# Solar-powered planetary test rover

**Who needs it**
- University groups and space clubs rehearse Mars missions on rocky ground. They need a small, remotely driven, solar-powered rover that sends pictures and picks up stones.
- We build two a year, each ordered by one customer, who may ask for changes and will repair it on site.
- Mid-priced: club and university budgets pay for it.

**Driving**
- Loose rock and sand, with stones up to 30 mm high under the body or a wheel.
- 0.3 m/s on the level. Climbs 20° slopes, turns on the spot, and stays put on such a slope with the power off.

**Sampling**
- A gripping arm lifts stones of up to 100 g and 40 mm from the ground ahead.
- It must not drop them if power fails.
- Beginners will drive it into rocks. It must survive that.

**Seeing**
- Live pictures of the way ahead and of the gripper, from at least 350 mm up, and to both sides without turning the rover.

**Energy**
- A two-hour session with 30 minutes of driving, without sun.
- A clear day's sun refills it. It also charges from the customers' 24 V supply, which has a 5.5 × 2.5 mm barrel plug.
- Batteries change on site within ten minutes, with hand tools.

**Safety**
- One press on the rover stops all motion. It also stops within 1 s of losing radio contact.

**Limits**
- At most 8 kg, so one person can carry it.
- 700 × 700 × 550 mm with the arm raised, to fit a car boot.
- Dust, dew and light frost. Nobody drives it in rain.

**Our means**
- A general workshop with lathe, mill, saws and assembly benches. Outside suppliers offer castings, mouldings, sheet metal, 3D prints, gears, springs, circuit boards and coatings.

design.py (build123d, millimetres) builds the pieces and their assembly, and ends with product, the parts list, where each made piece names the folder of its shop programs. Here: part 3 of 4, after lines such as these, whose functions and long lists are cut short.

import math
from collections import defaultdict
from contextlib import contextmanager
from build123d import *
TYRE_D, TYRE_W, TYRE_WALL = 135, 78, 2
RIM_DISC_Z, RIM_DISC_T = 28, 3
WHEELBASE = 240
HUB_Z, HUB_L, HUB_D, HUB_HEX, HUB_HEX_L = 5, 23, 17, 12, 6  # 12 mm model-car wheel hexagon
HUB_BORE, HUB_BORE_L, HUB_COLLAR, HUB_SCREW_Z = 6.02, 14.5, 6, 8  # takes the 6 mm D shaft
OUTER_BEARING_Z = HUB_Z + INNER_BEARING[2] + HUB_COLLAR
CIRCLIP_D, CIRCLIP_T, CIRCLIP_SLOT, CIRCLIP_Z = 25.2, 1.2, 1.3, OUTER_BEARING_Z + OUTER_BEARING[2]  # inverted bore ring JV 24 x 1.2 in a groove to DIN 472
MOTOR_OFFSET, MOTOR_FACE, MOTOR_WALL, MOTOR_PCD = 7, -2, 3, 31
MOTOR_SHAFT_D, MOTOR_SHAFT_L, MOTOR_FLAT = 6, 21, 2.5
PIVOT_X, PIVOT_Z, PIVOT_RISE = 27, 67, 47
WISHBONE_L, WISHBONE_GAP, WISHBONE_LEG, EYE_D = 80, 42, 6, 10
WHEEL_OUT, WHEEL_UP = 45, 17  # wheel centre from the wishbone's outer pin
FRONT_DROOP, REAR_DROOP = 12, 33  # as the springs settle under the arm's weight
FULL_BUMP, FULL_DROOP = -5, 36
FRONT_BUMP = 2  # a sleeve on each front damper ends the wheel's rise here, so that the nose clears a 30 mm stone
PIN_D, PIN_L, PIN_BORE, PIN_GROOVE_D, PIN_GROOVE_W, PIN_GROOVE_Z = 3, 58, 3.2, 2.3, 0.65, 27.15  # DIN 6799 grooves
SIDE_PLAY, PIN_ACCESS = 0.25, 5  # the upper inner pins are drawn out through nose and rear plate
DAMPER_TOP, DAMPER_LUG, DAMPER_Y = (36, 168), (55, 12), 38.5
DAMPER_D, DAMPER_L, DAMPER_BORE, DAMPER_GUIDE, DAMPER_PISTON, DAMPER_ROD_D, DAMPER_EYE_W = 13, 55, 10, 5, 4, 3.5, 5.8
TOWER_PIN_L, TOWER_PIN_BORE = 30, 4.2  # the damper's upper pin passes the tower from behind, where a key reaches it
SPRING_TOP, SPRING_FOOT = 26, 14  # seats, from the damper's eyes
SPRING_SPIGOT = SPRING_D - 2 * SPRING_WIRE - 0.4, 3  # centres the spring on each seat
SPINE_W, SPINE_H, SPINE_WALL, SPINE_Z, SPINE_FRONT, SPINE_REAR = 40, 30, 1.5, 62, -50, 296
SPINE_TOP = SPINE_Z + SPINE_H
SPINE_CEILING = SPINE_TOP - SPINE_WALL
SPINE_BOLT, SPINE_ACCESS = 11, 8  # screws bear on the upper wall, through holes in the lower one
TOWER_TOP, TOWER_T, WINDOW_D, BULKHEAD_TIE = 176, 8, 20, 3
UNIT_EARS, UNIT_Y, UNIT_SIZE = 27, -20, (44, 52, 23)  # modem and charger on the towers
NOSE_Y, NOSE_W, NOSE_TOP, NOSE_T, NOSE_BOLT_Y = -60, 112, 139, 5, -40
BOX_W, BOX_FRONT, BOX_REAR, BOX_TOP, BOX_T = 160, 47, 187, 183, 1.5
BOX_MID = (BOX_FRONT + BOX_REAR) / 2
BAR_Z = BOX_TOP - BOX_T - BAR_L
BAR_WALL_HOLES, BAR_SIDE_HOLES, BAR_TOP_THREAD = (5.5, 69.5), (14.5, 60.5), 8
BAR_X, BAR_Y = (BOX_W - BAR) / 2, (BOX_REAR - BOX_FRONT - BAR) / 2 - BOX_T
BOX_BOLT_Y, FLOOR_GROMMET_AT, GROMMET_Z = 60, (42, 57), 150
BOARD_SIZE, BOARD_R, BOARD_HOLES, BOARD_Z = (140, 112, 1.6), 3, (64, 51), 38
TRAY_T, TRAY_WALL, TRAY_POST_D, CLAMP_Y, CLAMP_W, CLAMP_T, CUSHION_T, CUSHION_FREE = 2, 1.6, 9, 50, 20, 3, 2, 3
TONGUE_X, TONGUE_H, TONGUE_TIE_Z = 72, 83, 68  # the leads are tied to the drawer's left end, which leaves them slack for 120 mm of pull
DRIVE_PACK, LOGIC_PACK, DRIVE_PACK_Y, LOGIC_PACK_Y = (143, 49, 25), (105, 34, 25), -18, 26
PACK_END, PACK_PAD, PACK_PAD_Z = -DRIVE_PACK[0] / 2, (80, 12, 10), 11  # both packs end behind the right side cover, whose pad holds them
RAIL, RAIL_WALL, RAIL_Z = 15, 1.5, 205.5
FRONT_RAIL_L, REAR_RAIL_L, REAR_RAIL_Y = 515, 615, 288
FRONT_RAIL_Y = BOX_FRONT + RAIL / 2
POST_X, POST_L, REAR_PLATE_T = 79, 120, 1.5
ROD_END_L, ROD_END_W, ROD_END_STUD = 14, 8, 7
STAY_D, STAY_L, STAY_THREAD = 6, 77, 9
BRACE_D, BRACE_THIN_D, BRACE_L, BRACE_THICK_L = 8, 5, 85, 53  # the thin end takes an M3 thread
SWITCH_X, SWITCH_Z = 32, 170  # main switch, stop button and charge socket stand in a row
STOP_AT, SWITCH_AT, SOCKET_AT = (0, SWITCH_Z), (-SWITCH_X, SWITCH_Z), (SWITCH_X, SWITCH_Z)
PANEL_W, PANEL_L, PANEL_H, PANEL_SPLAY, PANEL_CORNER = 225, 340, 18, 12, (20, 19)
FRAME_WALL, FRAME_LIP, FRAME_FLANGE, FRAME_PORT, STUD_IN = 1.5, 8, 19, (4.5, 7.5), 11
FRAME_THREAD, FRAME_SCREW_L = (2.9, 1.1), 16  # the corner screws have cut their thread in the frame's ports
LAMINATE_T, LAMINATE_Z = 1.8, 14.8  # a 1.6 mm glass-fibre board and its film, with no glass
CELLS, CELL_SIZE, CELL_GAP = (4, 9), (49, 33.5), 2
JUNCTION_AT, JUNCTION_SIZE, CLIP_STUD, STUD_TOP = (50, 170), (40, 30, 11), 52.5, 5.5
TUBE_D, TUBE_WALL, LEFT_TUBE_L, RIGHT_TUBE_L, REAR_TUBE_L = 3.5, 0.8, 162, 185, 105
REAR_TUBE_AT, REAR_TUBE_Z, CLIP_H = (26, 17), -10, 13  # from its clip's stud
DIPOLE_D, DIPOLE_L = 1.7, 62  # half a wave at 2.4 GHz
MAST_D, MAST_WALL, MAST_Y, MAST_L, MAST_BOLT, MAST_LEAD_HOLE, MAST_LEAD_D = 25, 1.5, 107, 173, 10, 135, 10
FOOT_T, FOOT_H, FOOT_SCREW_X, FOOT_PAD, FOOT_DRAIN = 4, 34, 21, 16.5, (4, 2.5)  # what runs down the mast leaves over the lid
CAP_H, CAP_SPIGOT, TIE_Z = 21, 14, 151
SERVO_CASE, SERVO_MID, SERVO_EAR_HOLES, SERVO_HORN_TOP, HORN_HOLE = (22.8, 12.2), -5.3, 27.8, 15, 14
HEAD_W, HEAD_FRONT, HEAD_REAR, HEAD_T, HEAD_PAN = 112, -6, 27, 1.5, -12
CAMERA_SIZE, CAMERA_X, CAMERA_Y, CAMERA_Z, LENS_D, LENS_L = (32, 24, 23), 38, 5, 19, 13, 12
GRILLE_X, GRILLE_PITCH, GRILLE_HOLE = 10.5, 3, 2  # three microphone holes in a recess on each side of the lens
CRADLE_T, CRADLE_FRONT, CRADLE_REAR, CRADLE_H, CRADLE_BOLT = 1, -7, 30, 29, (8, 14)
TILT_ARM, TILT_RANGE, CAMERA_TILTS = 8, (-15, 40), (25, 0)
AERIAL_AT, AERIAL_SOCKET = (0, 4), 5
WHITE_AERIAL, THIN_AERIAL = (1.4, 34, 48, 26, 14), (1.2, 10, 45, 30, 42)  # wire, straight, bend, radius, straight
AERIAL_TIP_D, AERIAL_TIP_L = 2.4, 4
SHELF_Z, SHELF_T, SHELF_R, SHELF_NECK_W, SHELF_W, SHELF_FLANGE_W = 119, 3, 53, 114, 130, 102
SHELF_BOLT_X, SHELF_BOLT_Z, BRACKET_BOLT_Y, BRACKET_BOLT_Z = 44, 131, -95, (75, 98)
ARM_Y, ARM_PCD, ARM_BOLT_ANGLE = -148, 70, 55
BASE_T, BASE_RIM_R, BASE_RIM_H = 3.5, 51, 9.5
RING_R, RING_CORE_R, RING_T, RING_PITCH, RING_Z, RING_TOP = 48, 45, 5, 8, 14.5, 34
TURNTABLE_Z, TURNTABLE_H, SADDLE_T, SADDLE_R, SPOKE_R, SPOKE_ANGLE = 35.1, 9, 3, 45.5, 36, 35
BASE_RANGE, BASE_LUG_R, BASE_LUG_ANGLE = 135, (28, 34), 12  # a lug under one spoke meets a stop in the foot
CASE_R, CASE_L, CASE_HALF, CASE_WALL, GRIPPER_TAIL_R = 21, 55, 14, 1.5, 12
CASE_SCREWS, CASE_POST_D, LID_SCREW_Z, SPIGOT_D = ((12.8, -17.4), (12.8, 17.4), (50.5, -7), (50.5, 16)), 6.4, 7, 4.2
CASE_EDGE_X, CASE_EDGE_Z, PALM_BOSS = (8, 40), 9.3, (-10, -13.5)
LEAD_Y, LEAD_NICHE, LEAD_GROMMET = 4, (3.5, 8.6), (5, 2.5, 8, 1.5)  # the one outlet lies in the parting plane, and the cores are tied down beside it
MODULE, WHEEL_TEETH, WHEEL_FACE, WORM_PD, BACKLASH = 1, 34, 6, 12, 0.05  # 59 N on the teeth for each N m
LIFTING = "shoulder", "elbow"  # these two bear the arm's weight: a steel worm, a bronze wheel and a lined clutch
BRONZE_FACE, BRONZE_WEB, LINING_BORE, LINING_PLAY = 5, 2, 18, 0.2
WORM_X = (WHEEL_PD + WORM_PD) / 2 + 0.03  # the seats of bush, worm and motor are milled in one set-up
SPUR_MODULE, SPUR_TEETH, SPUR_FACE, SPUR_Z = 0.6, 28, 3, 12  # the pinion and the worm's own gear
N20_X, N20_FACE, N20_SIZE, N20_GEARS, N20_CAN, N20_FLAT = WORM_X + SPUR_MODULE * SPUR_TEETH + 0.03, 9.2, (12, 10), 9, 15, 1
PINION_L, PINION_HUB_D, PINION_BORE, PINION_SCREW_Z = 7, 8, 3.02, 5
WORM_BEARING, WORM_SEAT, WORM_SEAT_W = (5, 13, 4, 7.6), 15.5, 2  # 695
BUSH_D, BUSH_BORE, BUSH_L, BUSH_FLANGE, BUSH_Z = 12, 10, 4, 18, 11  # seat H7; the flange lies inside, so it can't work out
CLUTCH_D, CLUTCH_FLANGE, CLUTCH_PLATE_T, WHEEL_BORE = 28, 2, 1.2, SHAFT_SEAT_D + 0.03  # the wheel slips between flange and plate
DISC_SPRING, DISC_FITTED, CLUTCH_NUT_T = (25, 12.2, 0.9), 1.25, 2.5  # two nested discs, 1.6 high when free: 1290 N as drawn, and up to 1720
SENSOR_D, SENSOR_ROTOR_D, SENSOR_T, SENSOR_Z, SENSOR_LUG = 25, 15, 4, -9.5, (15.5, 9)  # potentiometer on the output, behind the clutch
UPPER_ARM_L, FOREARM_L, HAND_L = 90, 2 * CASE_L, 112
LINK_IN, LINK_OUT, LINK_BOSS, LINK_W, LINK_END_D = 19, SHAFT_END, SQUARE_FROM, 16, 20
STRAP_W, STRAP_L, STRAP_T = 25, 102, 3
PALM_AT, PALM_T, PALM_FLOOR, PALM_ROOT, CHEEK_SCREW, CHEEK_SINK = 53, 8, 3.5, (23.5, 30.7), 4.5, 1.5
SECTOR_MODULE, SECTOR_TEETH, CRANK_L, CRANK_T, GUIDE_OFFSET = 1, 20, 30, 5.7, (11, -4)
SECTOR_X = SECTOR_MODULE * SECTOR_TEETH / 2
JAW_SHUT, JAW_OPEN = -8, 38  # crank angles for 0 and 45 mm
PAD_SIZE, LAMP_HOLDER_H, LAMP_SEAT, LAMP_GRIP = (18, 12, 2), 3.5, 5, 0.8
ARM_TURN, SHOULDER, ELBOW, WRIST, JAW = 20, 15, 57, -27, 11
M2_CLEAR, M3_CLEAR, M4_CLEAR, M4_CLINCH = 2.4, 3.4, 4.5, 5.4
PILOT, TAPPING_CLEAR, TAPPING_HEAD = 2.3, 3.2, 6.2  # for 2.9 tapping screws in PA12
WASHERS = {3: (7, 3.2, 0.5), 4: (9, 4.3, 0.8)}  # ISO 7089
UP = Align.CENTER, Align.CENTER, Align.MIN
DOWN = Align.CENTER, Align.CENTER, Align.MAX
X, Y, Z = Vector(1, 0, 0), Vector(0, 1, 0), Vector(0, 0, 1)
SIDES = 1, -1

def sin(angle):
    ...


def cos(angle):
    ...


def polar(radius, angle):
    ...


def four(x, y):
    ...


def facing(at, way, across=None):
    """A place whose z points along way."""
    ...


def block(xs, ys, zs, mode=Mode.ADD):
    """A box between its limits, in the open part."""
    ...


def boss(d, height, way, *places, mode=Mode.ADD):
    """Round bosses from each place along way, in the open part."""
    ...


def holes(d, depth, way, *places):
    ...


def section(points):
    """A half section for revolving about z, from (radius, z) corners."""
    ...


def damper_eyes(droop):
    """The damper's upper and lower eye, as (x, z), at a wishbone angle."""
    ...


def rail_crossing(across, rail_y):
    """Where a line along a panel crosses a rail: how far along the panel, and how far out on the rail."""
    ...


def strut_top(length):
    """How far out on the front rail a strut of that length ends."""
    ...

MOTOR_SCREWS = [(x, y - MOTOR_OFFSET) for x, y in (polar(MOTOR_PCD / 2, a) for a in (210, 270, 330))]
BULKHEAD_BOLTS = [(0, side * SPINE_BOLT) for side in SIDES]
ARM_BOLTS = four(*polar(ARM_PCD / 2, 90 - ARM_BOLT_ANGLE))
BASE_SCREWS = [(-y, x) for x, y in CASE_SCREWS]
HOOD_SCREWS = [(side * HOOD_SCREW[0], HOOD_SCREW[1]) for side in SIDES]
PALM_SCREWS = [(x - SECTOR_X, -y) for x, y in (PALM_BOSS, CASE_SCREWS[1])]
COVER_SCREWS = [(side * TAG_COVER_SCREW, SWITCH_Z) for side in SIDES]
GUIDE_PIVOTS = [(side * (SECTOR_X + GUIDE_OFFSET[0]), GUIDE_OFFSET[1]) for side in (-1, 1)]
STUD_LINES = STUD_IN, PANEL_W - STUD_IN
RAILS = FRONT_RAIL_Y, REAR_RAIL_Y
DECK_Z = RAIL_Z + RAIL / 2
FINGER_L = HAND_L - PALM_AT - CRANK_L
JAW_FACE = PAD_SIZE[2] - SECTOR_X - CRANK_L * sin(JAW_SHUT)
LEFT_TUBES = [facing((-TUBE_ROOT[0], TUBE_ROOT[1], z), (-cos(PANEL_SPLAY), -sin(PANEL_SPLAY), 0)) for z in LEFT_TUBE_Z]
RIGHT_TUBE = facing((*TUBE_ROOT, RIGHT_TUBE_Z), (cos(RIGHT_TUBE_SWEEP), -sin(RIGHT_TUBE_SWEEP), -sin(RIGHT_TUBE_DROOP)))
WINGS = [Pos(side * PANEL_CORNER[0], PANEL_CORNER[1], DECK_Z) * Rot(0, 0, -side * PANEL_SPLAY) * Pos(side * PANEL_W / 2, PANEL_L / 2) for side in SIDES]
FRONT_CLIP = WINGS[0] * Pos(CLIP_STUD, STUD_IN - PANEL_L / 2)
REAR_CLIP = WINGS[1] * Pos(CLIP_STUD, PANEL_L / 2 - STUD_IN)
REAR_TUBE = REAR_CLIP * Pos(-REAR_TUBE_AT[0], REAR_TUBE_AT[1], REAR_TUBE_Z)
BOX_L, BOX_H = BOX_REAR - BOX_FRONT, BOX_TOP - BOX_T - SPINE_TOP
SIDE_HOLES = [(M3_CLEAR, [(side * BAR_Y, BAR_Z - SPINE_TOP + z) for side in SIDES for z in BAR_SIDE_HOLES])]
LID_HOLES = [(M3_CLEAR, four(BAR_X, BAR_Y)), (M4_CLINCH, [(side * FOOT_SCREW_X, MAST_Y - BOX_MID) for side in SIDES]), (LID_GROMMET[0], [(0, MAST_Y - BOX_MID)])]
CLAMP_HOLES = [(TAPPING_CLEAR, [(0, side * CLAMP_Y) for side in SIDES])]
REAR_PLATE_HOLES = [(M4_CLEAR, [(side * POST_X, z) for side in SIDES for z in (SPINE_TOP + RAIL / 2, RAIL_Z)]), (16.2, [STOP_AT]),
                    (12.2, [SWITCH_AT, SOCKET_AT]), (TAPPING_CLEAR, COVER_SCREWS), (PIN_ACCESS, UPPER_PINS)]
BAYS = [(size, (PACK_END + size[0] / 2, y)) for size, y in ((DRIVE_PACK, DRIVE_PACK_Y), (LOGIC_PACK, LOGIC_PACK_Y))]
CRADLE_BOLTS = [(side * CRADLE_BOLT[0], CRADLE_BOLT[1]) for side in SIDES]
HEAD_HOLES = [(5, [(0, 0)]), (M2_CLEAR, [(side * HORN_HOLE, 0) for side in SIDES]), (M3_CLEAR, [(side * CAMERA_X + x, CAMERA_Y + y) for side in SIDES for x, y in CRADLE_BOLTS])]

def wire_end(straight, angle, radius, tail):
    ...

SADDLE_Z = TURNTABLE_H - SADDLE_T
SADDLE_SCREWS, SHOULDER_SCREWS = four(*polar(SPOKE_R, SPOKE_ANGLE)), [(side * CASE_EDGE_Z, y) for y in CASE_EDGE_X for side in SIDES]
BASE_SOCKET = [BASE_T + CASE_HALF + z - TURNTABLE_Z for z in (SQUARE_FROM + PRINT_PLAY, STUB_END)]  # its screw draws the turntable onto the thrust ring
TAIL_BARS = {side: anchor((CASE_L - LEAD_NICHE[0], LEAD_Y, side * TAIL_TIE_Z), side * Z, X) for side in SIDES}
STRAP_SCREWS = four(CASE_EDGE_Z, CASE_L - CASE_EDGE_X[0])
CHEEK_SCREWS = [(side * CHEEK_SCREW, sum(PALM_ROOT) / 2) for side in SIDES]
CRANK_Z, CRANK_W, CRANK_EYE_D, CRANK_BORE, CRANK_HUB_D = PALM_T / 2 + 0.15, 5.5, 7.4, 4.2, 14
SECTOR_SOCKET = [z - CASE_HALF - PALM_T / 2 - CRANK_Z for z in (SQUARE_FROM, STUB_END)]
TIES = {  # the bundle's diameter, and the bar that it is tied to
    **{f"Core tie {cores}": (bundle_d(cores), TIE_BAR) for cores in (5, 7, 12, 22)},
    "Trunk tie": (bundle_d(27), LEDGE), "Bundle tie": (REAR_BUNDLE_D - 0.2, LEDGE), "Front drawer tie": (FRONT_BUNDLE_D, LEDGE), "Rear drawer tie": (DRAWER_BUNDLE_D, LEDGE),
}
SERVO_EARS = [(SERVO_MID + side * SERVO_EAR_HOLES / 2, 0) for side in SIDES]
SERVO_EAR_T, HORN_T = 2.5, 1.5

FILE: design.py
def make_servo():
    with BuildPart() as servo:
        with Locations((SERVO_MID, 0, -15.9)):
            Box(*SERVO_CASE, 22.7, align=UP)
        with Locations((SERVO_MID, 0, 0)):
            Box(32.3, SERVO_CASE[1], SERVO_EAR_T, align=UP)
        fillet(servo.edges().filter_by(Axis.Z), 0.6)
        boss(11.6, 4, Z, (0, 0, 6.8))
        boss(5.6, 4, Z, (-6.6, 0, 6.8))
        holes(4.9, 4, -Z, (0, 0, 10.8))
        holes(2, SERVO_EAR_T, Z, *SERVO_EARS)
    return servo.part


def make_servo_horn():
    """The output spline with its two-armed horn, whose outer holes are drilled out for M2."""
    with BuildPart() as horn:
        boss(4.8, SERVO_HORN_TOP - 6.9 + 1, Z, (0, 0, 6.9))
        boss(7.2, SERVO_HORN_TOP - 11, -Z, (0, 0, SERVO_HORN_TOP))
        with BuildSketch(Plane.XY.offset(SERVO_HORN_TOP)):
            SlotCenterToCenter(2 * HORN_HOLE + 2, 5)
            with Locations((HORN_HOLE, 0), (-HORN_HOLE, 0)):
                Circle(1.1, mode=Mode.SUBTRACT)
        extrude(amount=-HORN_T)
    return horn.part


CAMERA_SCREWS = [(side * CAMERA_SIZE[0] / 2, y, 0) for side in SIDES for y in (0, TILT_ARM)]


def make_camera():
    """Looks along -y; the origin is on its tilt axis."""
    width, depth, height = CAMERA_SIZE
    with BuildPart() as camera:
        Box(width, depth, height)
        fillet(camera.edges().filter_by(Axis.Y), 3)
        chamfer(camera.faces().sort_by(Axis.Y)[0].edges(), 1.2)
        with BuildSketch(Plane.XZ.offset(depth / 2)):
            with Locations(*[(side * GRILLE_X, 0) for side in SIDES]):
                SlotOverall(3 * GRILLE_PITCH + 1, GRILLE_HOLE + 1, rotation=90)
        extrude(amount=-1, mode=Mode.SUBTRACT)
        holes(GRILLE_HOLE, 3, Y, *[(side * GRILLE_X, -depth / 2, k * GRILLE_PITCH) for side in SIDES for k in (-1, 0, 1)])
        holes(12, 4, Y, (0, -depth / 2, 0))  # M12 x 0.5 lens mount
        holes(WHITE_AERIAL[0] + 0.05, AERIAL_SOCKET, -Z, (*AERIAL_AT, height / 2))
        for at in CAMERA_SCREWS:
            holes(2.5, 6, X * (-1 if at[0] > 0 else 1), at)
    return camera.part


def make_lens():
    with BuildPart() as lens:
        revolve(section([(0, -4), (6, -4), (6, 0), (LENS_D / 2 - 0.5, 0), (LENS_D / 2 - 0.5, LENS_L - 4), (LENS_D / 2, LENS_L - 4), (LENS_D / 2, LENS_L),
                         (LENS_D / 2 - 1, LENS_L), (2.5, LENS_L - 1.5), (0, LENS_L - 1.5)]), Axis.Z)
    return lens.part


def make_lens_glass():
    with BuildPart() as glass:
        Cylinder(2.4, 0.8, align=UP)
        fillet(glass.edges().group_by(Axis.Z)[-1], 0.7)
    return glass.part


def frame_section():
    """Corners (inward, up) of a solar module's frame: flange, screw port, groove for the laminate, and two grooves outside."""
    (port_in, port_up), wall = FRAME_PORT, FRAME_WALL
    groove_top, shelf = LAMINATE_Z + LAMINATE_T + 0.2, LAMINATE_Z - 1.2
    return [(0, 0), (FRAME_FLANGE, 0), (FRAME_FLANGE, wall), (wall, wall), (wall, port_up - 2), (port_in + 2, port_up - 2), (port_in + 2, port_up + 2),
            (wall, port_up + 2), (wall, shelf), (FRAME_LIP, shelf), (FRAME_LIP, LAMINATE_Z), (wall, LAMINATE_Z), (wall, groove_top), (FRAME_LIP, groove_top), (FRAME_LIP, PANEL_H),
            (0, PANEL_H), (0, 13), (0.8, 12.6), (0.8, 11.2), (0, 10.8), (0, 8.6), (0.8, 8.2), (0.8, 6.8), (0, 6.4)]


FRAME_SCREWS = [facing((x, y, FRAME_PORT[1]), Y * y) for x, y in four(PANEL_W / 2 - FRAME_PORT[0], PANEL_L / 2)]
FRAME_HOLES = [(line - PANEL_W / 2, side * (rail_crossing(line, y)[0] - PANEL_L / 2)) for line in STUD_LINES for y in RAILS for side in SIDES]
FRAME_HOLES += four(CLIP_STUD, PANEL_L / 2 - STUD_IN)


def make_solar_frame():
    """Its inner side lies toward -x; turned round, it is the other wing's. The flange is drilled to match the rails."""
    with BuildPart() as frame:
        with BuildLine() as edge:
            Polyline((0, -PANEL_L / 2), *[four(PANEL_W / 2, PANEL_L / 2)[k] for k in (0, 2, 3, 1)], close=True)
        with BuildSketch(Plane.YZ.shift_origin((0, -PANEL_L / 2, 0))):
            Polygon(*frame_section(), align=None)
        sweep(path=edge.wire(), transition=Transition.RIGHT)
        for x, y in four(PANEL_W / 2, PANEL_L / 2):
            with Locations((x, y, PANEL_H)):
                Box(3 * FRAME_LIP, 0.3, 0.6, rotation=(0, 0, math.copysign(45, x * y)), mode=Mode.SUBTRACT)  # mitre seams
        with Locations(*FRAME_SCREWS):
            Cylinder(FRAME_THREAD[0] / 2, FRAME_SCREW_L + 1, align=DOWN, mode=Mode.SUBTRACT)
        holes(M4_CLEAR, FRAME_WALL, Z, *FRAME_HOLES)
    return frame.part


def make_laminate():
    with BuildPart() as laminate:
        Box(PANEL_W - 2 * FRAME_WALL - 0.6, PANEL_L - 2 * FRAME_WALL - 0.6, LAMINATE_T, align=UP)
    return laminate.part


def make_solar_cells():
    with BuildPart() as cells:
        with BuildSketch():
            with GridLocations(CELL_SIZE[0] + CELL_GAP, CELL_SIZE[1] + CELL_GAP, *CELLS):
                Rectangle(*CELL_SIZE)
            with GridLocations(CELL_SIZE[0] + CELL_GAP, 0, CELLS[0], 1):
                Rectangle(2, (CELL_SIZE[1] + CELL_GAP) * (CELLS[1] - 1))  # the ribbon of each string
            Rectangle((CELL_SIZE[0] + CELL_GAP) * (CELLS[0] - 1), 2)
        extrude(amount=0.2)
    return cells.part


def rounded_box(size, radius):
    with BuildPart() as box:
        Box(*size, align=UP)
        fillet(box.edges().filter_by(Axis.X), radius)
    return box.part


def make_junction_box():
    return rounded_box(JUNCTION_SIZE, 2)


def make_pack(size):
    return rounded_box(size, 3)


def make_eared_unit():
    """The radio modem's and the solar charger's case."""
    with BuildPart() as unit:
        Box(*UNIT_SIZE, align=UP)
        fillet(unit.edges().filter_by(Axis.Z), 3)
        fillet(unit.edges().group_by(Axis.Z)[-1], 1.5)
        with BuildSketch():
            RectangleRounded(2 * UNIT_EARS + 10, 14, 3)
        extrude(amount=2)
        holes(TAPPING_CLEAR, 2, Z, (UNIT_EARS, 0, 0), (-UNIT_EARS, 0, 0))
    return unit.part


def make_radio_aerial():
    with BuildPart() as aerial:
        Cylinder(DIPOLE_D / 2, DIPOLE_L, align=DOWN)
        fillet(aerial.edges().group_by(Axis.Z)[-1], 0.5)
    return aerial.part


def make_aerial_tip():
    """The wire's end is z = 0."""
    with BuildPart() as tip:
        boss(AERIAL_TIP_D, AERIAL_TIP_L, -Z, (0, 0, 1))
        fillet(tip.edges().group_by(Axis.Z)[-1], 1)
        holes(THIN_AERIAL[0] + 0.05, AERIAL_TIP_L, -Z, (0, 0, 0))
    return tip.part


def make_lamp():
    with BuildPart() as lamp:
        boss(5, 8.6, Z, (0, 0, 0))
        fillet(lamp.edges().group_by(Axis.Z)[-1], 2.4)
        boss(5.8, 1, Z, (0, 0, 0))
        Box(3, 0.5, 4, align=DOWN)
    return lamp.part


# Switchgear; z = 0 is the rear plate's outer face

STOP_TAGS = [(4.4, y, -34) for y in (-6.7, 6.7)]
SWITCH_TAGS = [(x, y, -REAR_PLATE_T - 28) for y in (-5.25, 5.25) for x in (-9.5, 0)]
SOCKET_TAGS = [(0, y, -18.5) for y in (0, -4)]
SWITCH_PIVOT, STOP_NUT_Z = 5.8, -2


def solder_tags(ends, length):
    with Locations(*ends):
        Box(2.8, 0.6, length, align=UP)


def make_stop_body():
    with BuildPart() as body:
        revolve(section([(0, -9.5), (8, -9.5), (8, 0), (10, 0), (10, 4), (9, 5), (6.7, 5), (6.7, 0), (0, 0)]), Axis.Z)
    return body.part


def make_stop_head():
    with BuildPart() as head:
        boss(30, 14, Z, (0, 0, 13))
        fillet(head.edges().group_by(Axis.Z)[-1], 7)
        boss(13.2, 9, Z, (0, 0, 4))
    return head.part


def make_stop_nut():
    with BuildPart() as nut:
        with BuildSketch(Plane.XY.offset(STOP_NUT_Z)):
            Circle(10)
            with PolarLocations(10, 12):
                Circle(1, mode=Mode.SUBTRACT)
            Circle(8, mode=Mode.SUBTRACT)
        extrude(amount=-4)
    return nut.part


def make_stop_contacts():
    with BuildPart() as contacts:
        block((-10, 10), (-10, 10), (-15.5, -9.5))
        fillet(contacts.edges().filter_by(Axis.Z), 2)
        block((-8.6, 8.6), (-8.9, 8.9), (-28, -15.5))
        solder_tags(STOP_TAGS, 6)
    return contacts.part


def make_main_switch():
    with BuildPart() as switch:
        block((-14.5, 14.5), (-9.5, 9.5), (-REAR_PLATE_T - 20, -REAR_PLATE_T))
        boss(12, 12, Z, (0, 0, -REAR_PLATE_T))
        holes(8.75, 9, -Z, (0, 0, 10))
        solder_tags(SWITCH_TAGS, 8)
    return switch.part


def make_switch_lever():
    with BuildPart() as lever:
        Sphere(4.32)
        Cone(1.6, 2.2, 16, align=UP)
        fillet(lever.edges().group_by(Axis.Z)[-1], 1.5)
    return lever.part


def make_charge_socket():
    with BuildPart() as socket:
        revolve(section([(0, -14), (6, -14), (6, 0), (6.9, 0), (6.9, 1.5), (6.4, 2), (3.15, 2), (3.15, -8), (1.22, -8), (1.22, 1), (0, 1)]), Axis.Z)  # for a 5.5 x 2.5 barrel plug
        solder_tags(SOCKET_TAGS, 4.5)
    return socket.part


# Putting it together: each copy gets its place, its body and its step in one line

def wheel_height(droop):
    return PIVOT_Z - WISHBONE_L * sin(droop) + WHEEL_UP


RAKE = math.degrees(math.atan2(wheel_height(FRONT_DROOP) - wheel_height(REAR_DROOP), WHEELBASE))
BODY = Pos(0, 0, TYRE_D / 2) * Rot(RAKE, 0, 0) * Pos(0, 0, -wheel_height(FRONT_DROOP))

places, bodies, benches = defaultdict(list), defaultdict(list, frame=[]), [[]]
joins, joints, loops, couples, springs, stops, drives, wheels, cables = ([] for _ in range(9))


def point(place, at=(0, 0, 0)):
    return [round(v, 3) for v in (BODY * place * Pos(at)).position]


def direction(place, way=Z):
    return [round(v, 5) for v in (BODY * place * Pos(way)).position - (BODY * place).position]


def copy(piece, body, place):
    places[piece].append(BODY * place)
    bodies[body].append(f"{piece}-{len(places[piece])}")
    return bodies[body][-1]


def step(names, way, travel):
    benches[-1].append({"put": names, "from": way, "travel": travel} if benches[-1] else {"put": names})
    return names


def put(piece, body, *at, way=Z, travel=30):
    """Copies that come along way, which counts in the piece's own axes."""
    batches = defaultdict(list)
    names = [copy(piece, body, place) for place in at]
    for name, place in zip(names, at):
        batches[tuple(direction(place, way))].append(name)
    for heading, batch in batches.items():
        step(batch, list(heading), travel)
    return names if len(names) > 1 else names[0]


def put_by(piece, body, place, *moves):
    """A copy that takes several moves to leave its place; they count in its own axes."""
    name = copy(piece, body, place)
    benches[-1].append({"put": [name], "path": [direction(place, move) for move in moves]})
    return name


def put_unit(place, *parts, way=Z, travel=30):
    """The (piece, body) parts of one bought unit, in one step; a third item shifts a part."""
    return step([copy(piece, body, place * shift[0] if shift else place) for piece, body, *shift in parts], direction(place, way), travel)


def put_bearing(size, place, fixed, turning, way=Z):
    return put_unit(place, (f"Bearing {size} outer ring", fixed), (f"Bearing {size} inner ring", turning), way=way, travel=15)


@contextmanager
def aside(name, place, way=Z, travel=60, moves=()):
    """What is put inside is built on the bench, and then comes along way, or backward along the moves."""
    benches.append([])
    yield
    steps = benches.pop()
    benches[-1].append({"group": name, "steps": steps})
    route = {"path": [direction(place, move) for move in moves]} if moves else {"from": direction(place, way), "travel": travel}
    benches[-1].append({"put": ["@" + name], **route})


def join(kind, host, names):
    joins.extend([name, host, kind] for name in ([names] if isinstance(names, str) else names))


def hinge(name, on, moves, place, axis=Z, limits=None, pose=0, **more):
    joints.append({"name": name, "type": "hinge", "on": on, "moves": moves, "at": point(place), "axis": direction(place, axis), **more})
    if limits:
        joints[-1]["range"] = [limit - pose for limit in limits]


def spots(place, way, points, z=0):
    """Places in a frame whose z points along way; points without a height lie at z."""
    return [place * facing(at if len(at) == 3 else (*at, z), way) for at in points]


def inserts(size, host, body, at):
    join("press", host, put(f"Insert {size}", body, *at, travel=12))  # knurled, and melted in with an iron

def tie(piece, body, place):
    name = copy(piece, body, place)
    benches[-1].append({"put": [name], "in_place": "tied"})
    return name


def tie_down(piece, body, host, bar):
    """Ties a bundle to its bar, and gives the bundle's way through the tie."""
    join("tie", host, tie(piece, body, bar))
    return way(body, bar, *[(0, TIES[piece][0] / 2, z) for z in (-4, 4)])


def bolt(size, length, at, grip, travel=None):
    """Screws, and locking nuts behind the grip. Through square tube they take 1.2 N m (M3: 0.8), half of what dents it."""
    put(f"Screw {size}x{length}", "frame", *at, travel=travel or length + 5)
    put(f"Lock nut {size}", "frame", *[place * facing((0, 0, -grip), -Z) for place in at], travel=length - grip + 3)


def tapping(body, at, size="2.9x9.5"):
    put(f"Tapping screw {size}", body, *at, travel=25)


def washer_screws(screw, d, body, at, travel=12):
    put(f"Washer M{d}", body, *at, travel=travel)
    put(screw, body, *[place * Pos(0, 0, WASHERS[d][2]) for place in at], travel=travel)


HERE = Location()
BOX = Pos(0, BOX_MID, SPINE_TOP)
TRAY = BOX * Pos(0, 0, BOX_T)
BOARD = TRAY * Pos(0, 0, BOARD_Z)
LID = Pos(0, BOX_MID, BOX_TOP - BOX_T)
TOWERS = [Pos(0, axle + UNIT_Y, TOWER_TOP) for axle in (0, WHEELBASE)]
REAR_FACE = REAR_RAIL_Y + 1.5 * RAIL + REAR_PLATE_T
STOP, SWITCH, CHARGE_SOCKET = [facing((x, REAR_FACE, z), Y, X) for x, z in (STOP_AT, SWITCH_AT, SOCKET_AT)]
TAGS = facing((0, REAR_FACE - REAR_PLATE_T, SWITCH_Z), -Y, X)
MODEM_LOOP = (44, 30, 186), (70, 40, 180), (78, 41, 162), (66, 40, 142), (22, 30, 146)
OVER_TONGUE = TONGUE_X - 12, BOARD_HOLES[1] - 4, 40  # where the leads spread out over the board
TIE_Y = TOWER_T + 4 + SIDE_PLAY - WISHBONE_GAP / 2
MAST = Pos(0, MAST_Y, BOX_TOP + FOOT_T)
SERVO = MAST * Pos(0, 0, MAST_L + CAP_H) * Rot(0, 0, -90)
HEAD = MAST * Pos(0, 0, MAST_L + CAP_H + SERVO_HORN_TOP) * Rot(0, 0, HEAD_PAN)
CRADLES = [HEAD * Pos(side * CAMERA_X, CAMERA_Y, HEAD_T) for side in SIDES]
CAMERAS = [cradle * Pos(0, 0, CAMERA_Z) * Rot(tilt, 0, 0) for cradle, tilt in zip(CRADLES, CAMERA_TILTS)]
ARM = Pos(0, ARM_Y, SHELF_Z)
TURN = ARM * Rot(0, 0, ARM_TURN)
TABLE = TURN * Pos(0, 0, TURNTABLE_Z)
SADDLE = TABLE * Pos(0, 0, SADDLE_Z)
SHOULDER_AXIS = TABLE * Pos(0, 0, TURNTABLE_H + CASE_R)
UPPER = SHOULDER_AXIS * Rot(SHOULDER, 0, 0)
FORE = UPPER * Pos(0, 0, UPPER_ARM_L) * Rot(ELBOW, 0, 0)
STRAPS = [FORE * facing((0, side * CASE_R, CASE_L), side * Y, X) for side in SIDES]
HAND = FORE * Pos(0, 0, FOREARM_L) * Rot(WRIST, 0, 0)
PALM = HAND * facing((0, 0, PALM_AT), Y, -X)
GEARBOXES = {
    "base": ARM * facing((0, 0, BASE_T + CASE_HALF), Z, Y),
    "shoulder": SHOULDER_AXIS * facing((0, 0, 0), -X, Y),
    "elbow": FORE * facing((0, 0, 0), -X, Z),
    "wrist": FORE * facing((0, 0, FOREARM_L), X, -Z),
    "gripper": PALM * facing((-SECTOR_X, 0, -PALM_T / 2 - CASE_HALF), -Z, X),
}
LAMP = GEARBOXES["gripper"] * facing((CASE_EDGE_X[0], -CASE_R, 0), -Y, Z)
# Motor; rated, peak and slipping N m; degrees a second: 34:1 at 41% with the spur pair, up to the bridge's current limit
ARM_DRIVES = {"base": ("Arm motor", 1.05, 1.5, 1.7, 19), "shoulder": ("Shoulder motor", 1.55, 1.9, 2.2, 15), "elbow": ("Arm motor", 1.05, 1.5, 1.7, 19),
              "wrist": ("Arm motor", 1.05, 1.5, 1.7, 19), "gripper": ("Arm motor", 0.6, 0.8, 0.9, 19)}
HANDS = {1: "left", -1: "right"}
CORNERS = [(f"{end} {HANDS[side]}", side, axle, droop) for end, axle, droop in (("front", 0, FRONT_DROOP), ("rear", WHEELBASE, REAR_DROOP)) for side in SIDES]


def corner_frames(side, axle, droop):
    """A corner's own axes (x outward), and those of its wheel's axle."""
    corner = Pos(0, axle) * Rot(0, 0, 90 - 90 * side)
    return corner, corner * facing((PIVOT_X + WISHBONE_L * cos(droop) + WHEEL_OUT, 0, wheel_height(droop)), X, -Y)


def build_chassis():
    put("Spine", "frame", Pos(0, 0, SPINE_Z + SPINE_H / 2))
    for end, axle, way in (("front", 0, -Y), ("rear", WHEELBASE, Y)):
        here = Pos(0, axle)
        with aside(f"{end} bulkhead", here, way, 100):
            bulkhead = put("Bulkhead", "frame", here)
            inserts("M4", bulkhead, "frame", spots(here, -Z, BULKHEAD_BOLTS, SPINE_TOP))
        put("Screw M4x10", "frame", *spots(here, -Z, BULKHEAD_BOLTS, SPINE_CEILING), travel=45)


def build_nose():
    bolts = [(side * SPINE_BOLT, NOSE_BOLT_Y) for side in SIDES]
    with aside("nose", HERE, -Y):
        nose = put("Nose", "frame", HERE)
        inserts("M4", nose, "frame", spots(HERE, -Z, bolts, SPINE_TOP))
        inserts("M4", nose, "frame", spots(HERE, -Y, [(side * SHELF_BOLT_X, NOSE_Y, z) for side in SIDES for z in (*BRACKET_BOLT_Z, SHELF_BOLT_Z)]))
    put("Screw M4x10", "frame", *spots(HERE, -Z, bolts, SPINE_CEILING), travel=45)


def build_corner(name, side, axle, droop):
    corner, hub = corner_frames(side, axle, droop)
    wishbone, link, upright, wheel, barrel, rod = (f"{name} {part}" for part in ("wishbone", "link", "upright", "wheel", "damper", "damper rod"))
    lower, upper = (corner * Pos(PIVOT_X, 0, z) * Rot(0, droop, 0) for z in (PIVOT_Z, PIVOT_Z + PIVOT_RISE))
    outer = Pos(WISHBONE_L, 0, 0)

    def pins(body, *at):
        at = [place * facing((0, 0, 0), -side * Y, X) for place in at]
        for pin, place in zip(put("Hinge pin", body, *at, travel=PIN_L + 2), at):
            join("snap", pin, put("E-clip", body, *[place * Pos(0, 0, k * (PIN_GROOVE_Z + PIN_GROOVE_W / 2) - 0.3) for k in SIDES], way=-X, travel=6))

    with aside(wishbone, lower, X):
        arm = put("Wishbone", wishbone, lower)
        lug = lower * facing((DAMPER_LUG[0], side * (3 - DAMPER_Y), DAMPER_LUG[1]), -side * Y)
        inserts("M3", arm, wishbone, [lug])
    put("Upper link", link, upper, way=X)
    pins("frame", lower, upper)
    with aside(upright, hub, travel=50):
        carrier = put("Upright", upright, hub)
        motor = put_unit(hub * Pos(0, 0, MOTOR_FACE), ("Wheel motor", upright), ("Wheel motor shaft", wheel), way=-Z, travel=75)
        with aside(f"{name} hub", hub, travel=30):
            seat = put("Hub", wheel, hub * Pos(0, 0, HUB_Z))
            rings = [put_bearing(size, hub * Pos(0, 0, z), upright, wheel, way) for size, z, way in ((6801, HUB_Z, -Z), (6802, OUTER_BEARING_Z, Z))]
            join("press", seat, [inner_ring for _, inner_ring in rings])
        join("glue", carrier, [outer_ring for outer_ring, _ in rings])
        join("snap", carrier, put("Circlip", upright, hub * Pos(0, 0, CIRCLIP_Z), travel=10))
        put("Set screw M4x5", wheel, hub * facing((0, MOTOR_FLAT + 5, HUB_Z + HUB_SCREW_Z), Y), travel=15)
        washer_screws("Screw M3x6", 3, upright, spots(hub, Z, MOTOR_SCREWS, MOTOR_FACE + MOTOR_WALL), travel=35)
    pins(upright, lower * outer, upper * outer)

    top, foot = (Vector(side * x, axle - DAMPER_Y, z) for x, z in damper_eyes(droop))
    down = (foot - top).normalized()
    hanging, standing = facing(top, down, Y.cross(down)), facing(foot, -down, Y.cross(-down))
    with aside(barrel, HERE, -Y, 14):
        parts = put_unit(HERE, ("Damper body", barrel, hanging), ("Damper rod", rod, standing))
        if axle == 0:
            stop = put("Damper stop", barrel, hanging * Pos(0, 0, SPRING_TOP + SPRING_SPIGOT[1]), travel=110)
            join("glue", parts[0], stop)
        spring = put("Front spring" if axle == 0 else "Rear spring", barrel, hanging * Pos(0, 0, SPRING_TOP), travel=110)
        cup = put_by("Spring cup", rod, standing, 2.5 * Z, -15 * X)
    put("Tower pin", "frame", facing(top - 3 * Y, Y), travel=TOWER_PIN_L + 8)
    put("Washer M3", "frame", facing(top - 3 * Y, -Y), travel=8)
    put("Lock nut M3", "frame", facing(top - (3 + WASHERS[3][2]) * Y, -Y), travel=7)
    put("Shoulder screw", wishbone, lug, travel=15)

    bump, bumpers = (FRONT_BUMP, [stop, cup]) if axle == 0 else (FULL_BUMP, parts)
    hinge(f"{name} suspension", "frame", wishbone, lower, Y, (bump, FULL_DROOP), droop, lifted=True)
    hinge(link, "frame", link, upper, Y)
    hinge(upright, wishbone, upright, lower * outer, Y)
    hinge(barrel, "frame", barrel, hanging, Y)
    joints.append({"name": rod, "type": "slide", "on": barrel, "moves": rod, "at": point(hanging, (0, 0, DAMPER_L)), "axis": direction(hanging)})
    loops.append({"between": [link, upright], "at": point(upper * outer), "axis": direction(HERE, Y)})
    loops.append({"between": [rod, wishbone], "at": point(standing), "axis": direction(HERE, Y)})
    springs.append({"copy": spring, "from": [barrel, point(hanging, (0, 0, SPRING_TOP))], "to": [rod, point(standing, (0, 0, SPRING_FOOT))]})
    stops.extend({"joint": f"{name} suspension", "at": end - droop, "between": between} for end, between in ((bump, bumpers), (FULL_DROOP, parts)))
    hinge(wheel, upright, wheel, hub, side * Z)
    drives.append({"joint": wheel, "by": motor, "rated": 1, "peak": 1.5, "speed": 400})


def build_wheel(name, side, axle, droop):
    hub, wheel = corner_frames(side, axle, droop)[1], f"{name} wheel"
    with aside(wheel, hub, travel=75):
        rim = put("Rim", wheel, hub)
        tyre, _ = put_unit(facing(hub.position, X, -Y), ("Tyre", wheel), ("Tyre foam", wheel), way=-side * Z, travel=75)
        join("glue", rim, tyre)
    washer_screws("Screw M4x10", 4, wheel, [hub * Pos(0, 0, RIM_DISC_Z + RIM_DISC_T)], travel=30)
    wheels.append([wheel, tyre])


def build_box():
    bars = four(BAR_X, BAR_Y)
    with aside("box", BOX, travel=100):
        tub = put("Tub", "frame", BOX)
        join("snap", tub, put("Floor grommet", "frame", *spots(BOX, -Z, four(*FLOOR_GROMMET_AT)), travel=8))
        for piece, side in zip(("Wall grommet", "Trunk grommet"), SIDES):
            join("snap", tub, put(piece, "frame", BOX * facing((0, side * BOX_L / 2, GROMMET_Z - SPINE_TOP), side * Y), travel=8))
        join("press", tub, put("Clinch nut", "frame", *spots(TRAY, Z, four(SPINE_BOLT, BOX_BOLT_Y)), travel=5))
        for x, y in bars:
            put("Corner bar", "frame", Pos(x, BOX_MID + y, BAR_Z), travel=95)
            heights = BAR_WALL_HOLES[1:] if y < 0 else BAR_WALL_HOLES
            put("Button screw M3x8", "frame", *spots(Pos(0, BOX_MID, BAR_Z), Y * math.copysign(1, y), [(x, math.copysign(BOX_L / 2, y), z) for z in heights]), travel=12)
    put("Screw M4x10", "frame", *spots(BOX, -Z, four(SPINE_BOLT, BOX_BOLT_Y), -SPINE_WALL), travel=45)
    with aside("lid", LID):
        lid = put("Lid", "frame", LID)
        join("press", lid, put("Clinch nut", "frame", *spots(LID, -Z, LID_HOLES[1][1]), travel=5))
        join("snap", lid, put("Lid grommet", "frame", Pos(0, MAST_Y, BOX_TOP), travel=8))
    put("Button screw M3x8", "frame", *spots(LID, Z, bars, BOX_T), travel=12)
    for piece, tower in zip(("Radio modem", "Solar charger"), TOWERS):
        put(piece, "frame", tower)
        tapping("frame", spots(tower, Z, [(side * UNIT_EARS, 0) for side in SIDES], 2))


def fill_box():
    """Board and packs go in last, from the right. The leads are plugged in while the drawer stands 120 mm out, and it comes out as far again with them on;
    only the wheels' four plugs, 17 mm inside the open sides, are put in after it is home, and pulled before it is drawn."""
    with aside("drawer", TRAY, moves=(3 * Z, -170 * X)):
        put("Tray", "frame", TRAY)
        clamp = TRAY * Pos(0, 0, TRAY_T + DRIVE_PACK[2] + CUSHION_T)
        with aside("battery clamp", clamp, travel=20):
            join("glue", put("Battery clamp", "frame", clamp), put("Cushion", "frame", clamp * Pos(0, 0, -CUSHION_FREE), way=-Z))
        tapping("frame", spots(clamp, Z, CLAMP_HOLES[0][1], CLAMP_T))
        put("Control board", "frame", BOARD)
        tapping("frame", spots(BOARD, Z, four(*BOARD_HOLES), BOARD_SIZE[2]))
    tapping("frame", spots(BOX, -Z, four(*BOARD_HOLES)))
    for piece, (_, at) in zip(("Drive pack", "Logic pack"), BAYS):
        put(piece, "frame", TRAY * Pos(*at, TRAY_T), way=-X, travel=160)
    left, right = covers = [BOX * facing((side * BOX_W / 2, 0, 0), side * X, side * Y) for side in SIDES]
    put("Side cover", "frame", left)
    with aside("right cover", right, travel=20):
        join("glue", put("Side cover", "frame", right), put("Pack pad", "frame", right * Pos(0, PACK_PAD_Z, -PACK_PAD[2]), way=-Z))
    for cover in covers:
        put("Button screw M3x8", "frame", *spots(cover, Z, SIDE_HOLES[0][1], BOX_T), travel=12)


def build_rear_frame():
    tail = Pos(0, REAR_RAIL_Y, SPINE_TOP + RAIL / 2)
    put("Tail bar", "frame", tail)
    bolt("M4", 25, spots(tail, -Z, [(side * SPINE_BOLT, 0) for side in SIDES], -RAIL / 2 - SPINE_WALL), RAIL + SPINE_WALL, 60)
    put("Post", "frame", *[facing((side * POST_X, REAR_RAIL_Y + RAIL, SPINE_TOP + POST_L / 2), -X, Z) for side in SIDES], way=Y)
    with aside("rear plate", HERE, Y):
        put("Rear plate", "frame", facing((0, REAR_FACE, 0), -Y, X))
        button = put_unit(STOP, ("Stop button body", "frame"), ("Stop button head", "stop button"))
        put("Stop button nut", "frame", STOP * Pos(0, 0, -REAR_PLATE_T - STOP_NUT_Z), way=-Z)
        put("Stop button contacts", "frame", STOP, way=-Z)
        lever = Pos(0, 0, SWITCH_PIVOT) * Rot(0, -13, 0)
        switch = put_unit(SWITCH, ("Main switch", "frame"), ("Main switch lever", "switch lever", lever), way=-Z, travel=35)
        put("Charge socket", "frame", CHARGE_SOCKET)
        put("Panel nut", "frame", SWITCH, CHARGE_SOCKET * facing((0, 0, -REAR_PLATE_T), -Z), travel=35)
        put("Tag cover", "frame", TAGS, travel=50)
        tapping("frame", spots(HERE, Y, [(x, REAR_FACE, z) for x, z in COVER_SCREWS]))
    put("Rear rail", "frame", Pos(0, REAR_RAIL_Y, RAIL_Z), way=-Y, travel=10)
    bolt("M4", 40, spots(HERE, Y, [(x, REAR_FACE, z) for x, z in REAR_PLATE_HOLES[0][1]]), 2 * RAIL + REAR_PLATE_T)
    joints.append({"name": "stop button", "type": "slide", "on": "frame", "moves": "stop button", "at": point(STOP), "axis": direction(STOP, -Z), "range": [0, 4], "holds_by": button})
    hinge("main switch", "frame", "switch lever", SWITCH * Pos(0, 0, SWITCH_PIVOT), Y, (0, 26), holds_by=switch)


def build_front_frame():
    foot = MAST * Pos(0, 0, -FOOT_T)
    with aside("mast foot", foot):
        inserts("M4", put("Mast foot", "frame", foot), "frame", [facing((0, FRONT_RAIL_Y + RAIL / 2, RAIL_Z), -Y)])
    put("Screw M4x10", "frame", *spots(MAST, Z, [(side * FOOT_SCREW_X, 0) for side in SIDES]), travel=15)
    put("Front rail", "frame", Pos(0, FRONT_RAIL_Y, RAIL_Z))
    for side in SIDES:
        for piece, length, y in (("Brace", BRACE_L, BOX_FRONT - ROD_END_W / 2), ("Stay", STAY_L, BOX_FRONT - 1.5 * ROD_END_W)):
            low, high = Vector(side * BAR_X, y, BAR_Z + BAR_WALL_HOLES[0]), Vector(side * strut_top(length), y, RAIL_Z)
            up = (high - low).normalized()
            ends = facing(low, up, Y.cross(up)), facing(high, -up, Y.cross(-up))
            with aside(f"{HANDS[side]} {piece.lower()}", HERE, -Y, 8):
                put(piece, "frame", ends[0] * Pos(0, 0, ROD_END_L))
                put("Rod end", "frame", *ends, way=-Z, travel=10)
            if piece == "Stay":
                put("Spacer", "frame", facing(high + Y * ROD_END_W / 2, Y), way=X, travel=10)
            bolt("M3", 30 if piece == "Brace" else 40, [facing(high - Y * ROD_END_W / 2, -Y)], FRONT_RAIL_Y + RAIL / 2 - y + ROD_END_W / 2)
        put("Screw M3x25", "frame", facing(low - Y * ROD_END_W / 2, -Y), travel=26)
    holder = put("Aerial holder", "frame", HERE, way=-Y, travel=10)
    put("Screw M4x30", "frame", facing((0, BOX_FRONT - 7, RAIL_Z), -Y), travel=65)
    return holder


def build_wing(side, wing):
    """The laminate leaves no room for a screw in the frame's flange: each stud is screwed into a nut there, with thread lock."""
    clip = FRONT_CLIP if side > 0 else REAR_CLIP
    bolts = [Pos(side * rail_crossing(line, y)[1], y, DECK_Z) for line in STUD_LINES for y in RAILS]
    with aside(f"{HANDS[side]} wing", wing):
        laminate, *bedded = put_unit(wing, ("Solar laminate", "frame", Pos(0, 0, LAMINATE_Z)), ("Solar cells", "frame", Pos(0, 0, LAMINATE_Z + LAMINATE_T)), ("Junction box", "frame", junction_box(side)),
                                     ("Solar frame", "frame", Rot(0, 0, 90 - 90 * side)), *[("Frame screw", "frame", place) for place in FRAME_SCREWS])[:4]
        join("glue", laminate, bedded)  # as sold: cells laminated on, box and frame bedded in silicone
        for place, length in zip([*bolts, clip], (30, 30, 35, 35, 25)):
            put_by("Nut M4", "frame", place * Pos(0, 0, FRAME_WALL), 30 * (place.inverse() * wing).position.normalized(), -10 * Z)
            put(f"Stud M4x{length}", "frame", place * Pos(0, 0, STUD_TOP), way=-Z, travel=10)
    nuts = [place * facing((0, 0, -RAIL), -Z, X) for place in bolts]
    put_by("Lock nut M4", "frame", nuts[0], 9.7 * Z, -20 * Y, side * 60 * X)  # over the lid
    put("Lock nut M4", "frame", *nuts[1:], travel=16)
    name = put("Front clip" if side > 0 else "Rear clip", "frame", clip, way=-Z, travel=25)
    put("Lock nut M4", "frame", clip * facing((0, 0, -CLIP_H), -Z), travel=8)
    return name


def junction_box(side):
    return facing((side * (JUNCTION_AT[0] - PANEL_W / 2), JUNCTION_AT[1] - PANEL_L / 2, LAMINATE_Z), -Z, X)


def build_deck():
    holder = build_front_frame()
    clips = [build_wing(side, wing) for side, wing in zip(SIDES, WINGS)]
    join("glue", holder, put("Left tube", "frame", *LEFT_TUBES, travel=15))
    for piece, host, place, length, travel in (("Right tube", holder, RIGHT_TUBE, RIGHT_TUBE_L, RIGHT_TUBE_L + 10), ("Rear tube", clips[1], REAR_TUBE, REAR_TUBE_L, 30)):
        tube = put(piece, "frame", place, travel=travel)
        join("glue", tube, [host, put("Radio aerial", "frame", place * Pos(0, 0, length), travel=DIPOLE_L + 5)])


def build_mast():
    mast = put("Mast", "frame", MAST, travel=35)
    join("snap", mast, put("Mast grommet", "frame", MAST * Pos(0, 0, MAST_LEAD_HOLE), way=Y, travel=10))
    bolt("M3", 40, [MAST * facing((FOOT_PAD, 0, MAST_BOLT), X)], 2 * FOOT_PAD)
    join("glue", mast, put("Mast cap", "frame", SERVO))
    servo = put_unit(SERVO, ("Pan servo", "frame"), ("Pan servo horn", "head", Rot(0, 0, 90 + HEAD_PAN)))
    put("Tapping screw 2x8", "frame", *spots(SERVO, Z, SERVO_EARS, SERVO_EAR_T), travel=10)
    put("Head plate", "head", HEAD)
    put("Screw M2x6", "head", *spots(HEAD, Z, HEAD_HOLES[1][1], HEAD_T), travel=8)
    put("Nut M2", "head", *spots(HEAD, -Z, HEAD_HOLES[1][1], -HORN_T), travel=3.2)
    for side, cradle, camera, tilt, aerial in zip(SIDES, CRADLES, CAMERAS, CAMERA_TILTS, ("Thin aerial", "White aerial")):
        body = f"{HANDS[side]} camera"
        bracket = put("Camera cradle", "head", cradle)
        put("Button screw M3x6", "head", *spots(cradle, Z, CRADLE_BOLTS, CRADLE_T), travel=8)
        put("Nut M3", "head", *spots(cradle, -Z, CRADLE_BOLTS, -HEAD_T), travel=5)
        lens = facing((0, -CAMERA_SIZE[1] / 2, 0), -Y)
        case, barrel, glass = put_unit(camera, ("Camera", body), ("Camera lens", body, lens), ("Camera glass", body, lens * Pos(0, 0, LENS_L - 1.5)))
        cheeks = [camera * facing((x + math.copysign(CRADLE_T, x), y, z), X * x) for x, y, z in CAMERA_SCREWS]
        washers = put("Wave washer", body, *cheeks, travel=3)
        put("Button screw M2.5x6", body, *[place * Pos(0, 0, 0.5) for place in cheeks], travel=7)
        join("glue", barrel, [case, glass])  # the lens is sold screwed in, and a ring holds its glass
        root = camera * Pos(*AERIAL_AT, CAMERA_SIZE[2] / 2 - AERIAL_SOCKET)
        whip = put(aerial, body, root, travel=8)
        join("glue", case, whip)  # soldered to the sender, then potted
        if side > 0:
            join("glue", whip, put("Aerial tip", body, root * wire_end(*THIN_AERIAL[1:]), travel=6))
        hinge(f"{body} tilt", "head", body, camera, X, TILT_RANGE, tilt, holds_by=[washers[1], bracket])
    join("tie", mast, tie("Mast tie", "frame", MAST * Pos(0, 0, TIE_Z)))
    hinge("pan", "frame", "head", HEAD, Z, (-90, 90), HEAD_PAN)
    drives.append({"joint": "pan", "by": servo, "rated": 0.06, "peak": 0.18, "speed": 60})


def build_gearbox(name, fixed, output, angle, sense, travel=60, way=Z):
    """angle: of the worm wheel in its case; sense: 1 if the wheel turns about z as the joint's angle grows. The gripper's shaft lies the other way up."""
    frame, screw, rotor, gripper = GEARBOXES[name], f"{name} worm", f"{name} pinion", name == "gripper"
    flip = Rot(180 * gripper, 0, 0)
    out, worm_turn = frame * Rot(0, 0, angle) * flip, 180 + WHEEL_TEETH * angle
    axis, motor_axis = (frame * facing((x, 0, 0), -Y, X) for x in (WORM_X, N20_X))
    spun = Rot(0, 0, 180 / SPUR_TEETH - worm_turn)
    kind, (motor_piece, rated, peak, _, speed) = "Gripper" if gripper else "Gearbox", ARM_DRIVES[name]
    with aside(f"{name} gearbox", frame, way, travel):
        case = put(f"{kind} case", fixed, frame)
        join("press", case, put("Flanged bush", fixed, frame * Pos(0, 0, -BUSH_Z), travel=20))
        with aside(f"{name} gear set", frame, travel=40):
            worm = put("Steel worm" if name in LIFTING else "Worm", screw, axis * Rot(0, 0, worm_turn))
            put("Shim", screw, axis * Pos(0, 0, -WORM_SEAT), way=-Z, travel=10)
            for z, end in ((-WORM_SEAT - WORM_BEARING[2], -Z), (WORM_SEAT, Z)):
                join("press", worm, put_bearing(695, axis * Pos(0, 0, z), fixed, screw, end)[1])
            with aside(f"{name} motor", frame, X, 10):
                motor = put_unit(motor_axis * Pos(0, 0, N20_FACE), (motor_piece, fixed, Rot(0, 0, 90)), (f"{motor_piece} shaft", rotor, spun))
                pinion = put("Pinion", rotor, motor_axis * Pos(0, 0, SPUR_Z) * spun, travel=10)
                put("Set screw M2x3", rotor, motor_axis * spun * facing((0, N20_FLAT + 3, SPUR_Z + PINION_SCREW_Z), Y), travel=5)
            with aside(f"{name} output", frame, -X, 10):
                shaft = put("Stub shaft" if name in ("base", "gripper") else "Joint shaft", output, out)
                if name in LIFTING:
                    with aside(f"{name} wheel", out, travel=30):
                        wheel = put("Bronze worm wheel", output, out)
                        put("Clutch lining", output, *[out * facing((0, 0, side * BRONZE_WEB / 2), side * Z) for side in SIDES], travel=5)
                else:
                    wheel = put("Worm wheel", output, out)
                z = WHEEL_FACE / 2
                for piece, height in (("Clutch plate", CLUTCH_PLATE_T), ("Disc spring", DISC_SPRING[2]), ("Disc spring", DISC_FITTED), ("Panel nut", CLUTCH_NUT_T)):
                    put(piece, output, out * Pos(0, 0, z))
                    z += height
                sensor = put_unit(out * Pos(0, 0, SENSOR_Z), ("Joint sensor", fixed, flip * Rot(0, 0, -angle) * flip), ("Joint sensor rotor", output), way=-Z)[0]
        put("Lead grommet", fixed, frame * facing((CASE_L - LEAD_NICHE[0], LEAD_Y, 0), X, Z), way=X, travel=10)
        with aside(f"{name} lid", frame, travel=30):
            lid = put(f"{kind} lid", fixed, frame)
            join("press", lid, put("Flanged bush", fixed, frame * facing((0, 0, BUSH_Z), -Z), travel=20))
        join("glue", lid if gripper else case, sensor)
        tapping(fixed, spots(frame, Z, CASE_SCREWS, LID_SCREW_Z), "2.2x13")
        tie_down("Core tie 5", fixed, lid if gripper else case, frame * TAIL_BARS[1 if gripper else -1])
    hinge(screw, fixed, screw, axis)
    hinge(rotor, fixed, rotor, motor_axis)
    couples.append({"follows": screw, "drive": name, "ratio": sense * WHEEL_TEETH, "between": [worm, wheel]})
    couples.append({"follows": rotor, "drive": screw, "ratio": -1, "between": [pinion, worm]})
    drives.append({"joint": name, "by": motor, "rated": rated, "peak": peak, "speed": speed})
    return shaft


def side_frames(frame):
    return [frame * facing((0, 0, 0), side * X, side * Y) for side in SIDES]


def side_plates(piece, body, frame, shafts):
    """A pair, pressed on the square ends of the shafts."""
    at = side_frames(frame)
    for name in put(piece, body, *at, travel=12):
        join("press", name, shafts)
    return at


def shaft_screws(body, at):
    washer_screws("Button screw M4x8", 4, body, at)


def build_gripper():
    top = PALM * Pos(0, 0, PALM_T / 2)
    shaft = build_gearbox("gripper", "hand", "drive sector", -JAW, -1)
    with aside("palm", PALM):
        palm = put("Palm", "hand", PALM)
        inserts("M3", palm, "hand", spots(top, Z, [(SECTOR_X, 0), *GUIDE_PIVOTS]))
    tapping("hand", spots(PALM, Z, PALM_SCREWS, PALM_FLOOR - PALM_T / 2))
    sectors = []
    for side, crank, pivot in zip((-1, 1), ("drive sector", "idler sector"), GUIDE_PIVOTS):
        jaw, guide, swing = f"{crank} jaw", f"{crank} guide", Rot(0, 0, -side * JAW)
        root, guide_root = (PALM * Pos(*at, CRANK_Z) * swing for at in ((side * SECTOR_X, 0), pivot))
        tip = PALM * Pos(side * (SECTOR_X + CRANK_L * sin(JAW)), CRANK_L * cos(JAW), 0)
        eyes = spots(tip, Z, [(0, 0), (side * GUIDE_OFFSET[0], GUIDE_OFFSET[1])], PALM_T / 2)
        sectors.append(put(crank.capitalize(), crank, root, travel=15))
        link = put("Guide link", guide, guide_root, travel=10)
        put("Shoulder screw", "hand", *spots(top, Z, [pivot, (SECTOR_X, 0)][:1 + (side > 0)]), travel=15)
        with aside(jaw, PALM, Y, 30):
            finger = tip * Rot(0, 90 - 90 * side, 0)
            name = put("Jaw", jaw, finger)
            inserts("M3", name, jaw, eyes)
            join("glue", name, put("Jaw pad", jaw, finger * facing((JAW_FACE, FINGER_L - PAD_SIZE[0] / 2, 0), -X, Y), travel=5))
        put("Shoulder screw", jaw, *eyes, travel=15)
        if side < 0:
            join("press", shaft, sectors[0])
            shaft_screws(crank, [root * Pos(0, 0, SECTOR_SOCKET[1])])
            stops.append({"joint": "gripper", "at": JAW_OPEN - JAW, "between": [link, palm]})
            hinge("gripper", "hand", crank, root, Z, (JAW_SHUT, JAW_OPEN), JAW)
        else:
            hinge(crank, "hand", crank, root)
        hinge(jaw, crank, jaw, eyes[0])
        hinge(guide, "hand", guide, guide_root)
        loops.append({"between": [guide, jaw], "at": point(eyes[1]), "axis": direction(PALM)})
    couples.append({"follows": "idler sector", "drive": "gripper", "ratio": -1, "between": sectors[::-1]})
    holder = put("Lamp holder", "hand", LAMP, travel=10)
    tapping("hand", spots(LAMP, Z, [(side * CASE_EDGE_Z, 0) for side in SIDES], LAMP_HOLDER_H))
    join("glue", holder, put("Lamp", "hand", LAMP * Pos(0, 0, LAMP_SEAT), travel=10))

def build_arm():
    shelf = Pos(0, 0, SHELF_Z)
    brackets = [Pos(side * SHELF_BOLT_X, NOSE_Y, SHELF_Z - SHELF_T) for side in SIDES]
    put("Shelf bracket", "frame", *brackets, way=-Y)
    put("Screw M4x10", "frame", *spots(HERE, -Y, [(side * SHELF_BOLT_X, NOSE_Y - SHELF_T, z) for side in SIDES for z in BRACKET_BOLT_Z]), travel=15)
    put("Shelf", "frame", shelf, way=-Y)
    put("Screw M4x10", "frame", *spots(HERE, -Y, [(side * SHELF_BOLT_X, NOSE_Y - SHELF_T, SHELF_BOLT_Z) for side in SIDES]), travel=15)
    bolt("M4", 12, spots(shelf, Z, [(side * SHELF_BOLT_X, BRACKET_BOLT_Y) for side in SIDES]), 2 * SHELF_T)
    with aside("arm base", ARM):
        foot = put("Arm foot", "frame", ARM)
        inserts("M4", foot, "frame", spots(ARM, -Z, ARM_BOLTS))
        join("glue", foot, put("Ring guard", "frame", ARM))
        base = build_gearbox("base", "frame", "turntable", ARM_TURN, 1)
        put("Hood", "frame", ARM, travel=45)
        tapping("frame", spots(ARM, -Z, BASE_SCREWS + HOOD_SCREWS))
        put("Thrust ring", "frame", ARM * Pos(0, 0, RING_TOP))
        table = put("Turntable", "turntable", TABLE)
        join("press", base, table)
        shaft_screws("turntable", [TABLE * Pos(0, 0, BASE_SOCKET[1])])
        with aside("shoulder", SADDLE):
            put("Saddle", "turntable", SADDLE)
            shoulder = build_gearbox("shoulder", "turntable", "upper arm", -SHOULDER, -1, way=-Y)
            tapping("turntable", spots(SADDLE, -Z, SHOULDER_SCREWS))
        tapping("turntable", spots(SADDLE, Z, SADDLE_SCREWS, SADDLE_T))
    put("Screw M4x12", "frame", *spots(ARM, -Z, ARM_BOLTS, -SHELF_T), travel=15)
    with aside("forearm", FORE):
        elbow = build_gearbox("elbow", "forearm", "upper arm", ELBOW, 1)
        wrist = build_gearbox("wrist", "forearm", "hand", WRIST, 1, way=-X)
        for strap in STRAPS:
            put("Forearm strap", "forearm", strap)
            tapping("forearm", spots(strap, Z, STRAP_SCREWS, STRAP_T))
    links = side_plates("Arm link", "upper arm", UPPER, [shoulder, elbow])
    shaft_screws("upper arm", [link * Pos(0, y, LINK_OUT) for link in links for y in (0, UPPER_ARM_L)])
    cheeks = side_plates("Wrist cheek", "hand", HAND, [wrist])
    shaft_screws("hand", [cheek * Pos(0, 0, LINK_OUT) for cheek in cheeks])
    with aside("gripper", HAND):
        build_gripper()
    for cheek in cheeks:
        tapping("hand", spots(cheek, Z, CHEEK_SCREWS, LINK_OUT - CHEEK_SINK))
    # The links can meet each other, the base and the deck within these ranges: the controller reads each joint's angle and keeps them apart, and the clutches slip if they do meet
    hinge("base", "frame", "turntable", TURN, Z, (-BASE_RANGE, BASE_RANGE), ARM_TURN)
    stops.extend({"joint": "base", "at": side * BASE_RANGE - ARM_TURN, "between": [table, foot]} for side in SIDES)
    hinge("shoulder", "turntable", "upper arm", UPPER, X, (-90, 90), SHOULDER)
    hinge("elbow", "upper arm", "forearm", FORE, X, (-150, 150), ELBOW)  # backward, the whole range needs the shoulder 60 degrees forward
    hinge("wrist", "forearm", "hand", HAND, X, (-60, 60), WRIST)


# Wiring; a way is a list of (body, point)

def way(body, frame, *points):
    return [(body, (frame * Pos(at)).position) for at in points]


def headings(route):
    ends = [at for _, at in (route[0], *route, route[-1])]
    return [((at - before).normalized() if at != before else Vector()) + ((after - at).normalized() if at != after else Vector()) for before, at, after in zip(ends, ends[1:], ends[2:])]


def beside(route, u, v):
    """A way that keeps its place in a bundle's section."""
    across, shifted = Vector(1, 0.1, 0.2), []
    for (body, at), heading in zip(route, headings(route)):
        heading = heading.normalized()
        across = (across - heading * across.dot(heading)).normalized()
        shifted.append((body, at + across * u + heading.cross(across) * v))
    return shifted


def strand(route, k, pitch=1.1):
    """The way of the k-th lead of a loose bundle."""
    return beside(route, *polar(0.58 * pitch * math.sqrt(k + 0.5), 137.5 * k))
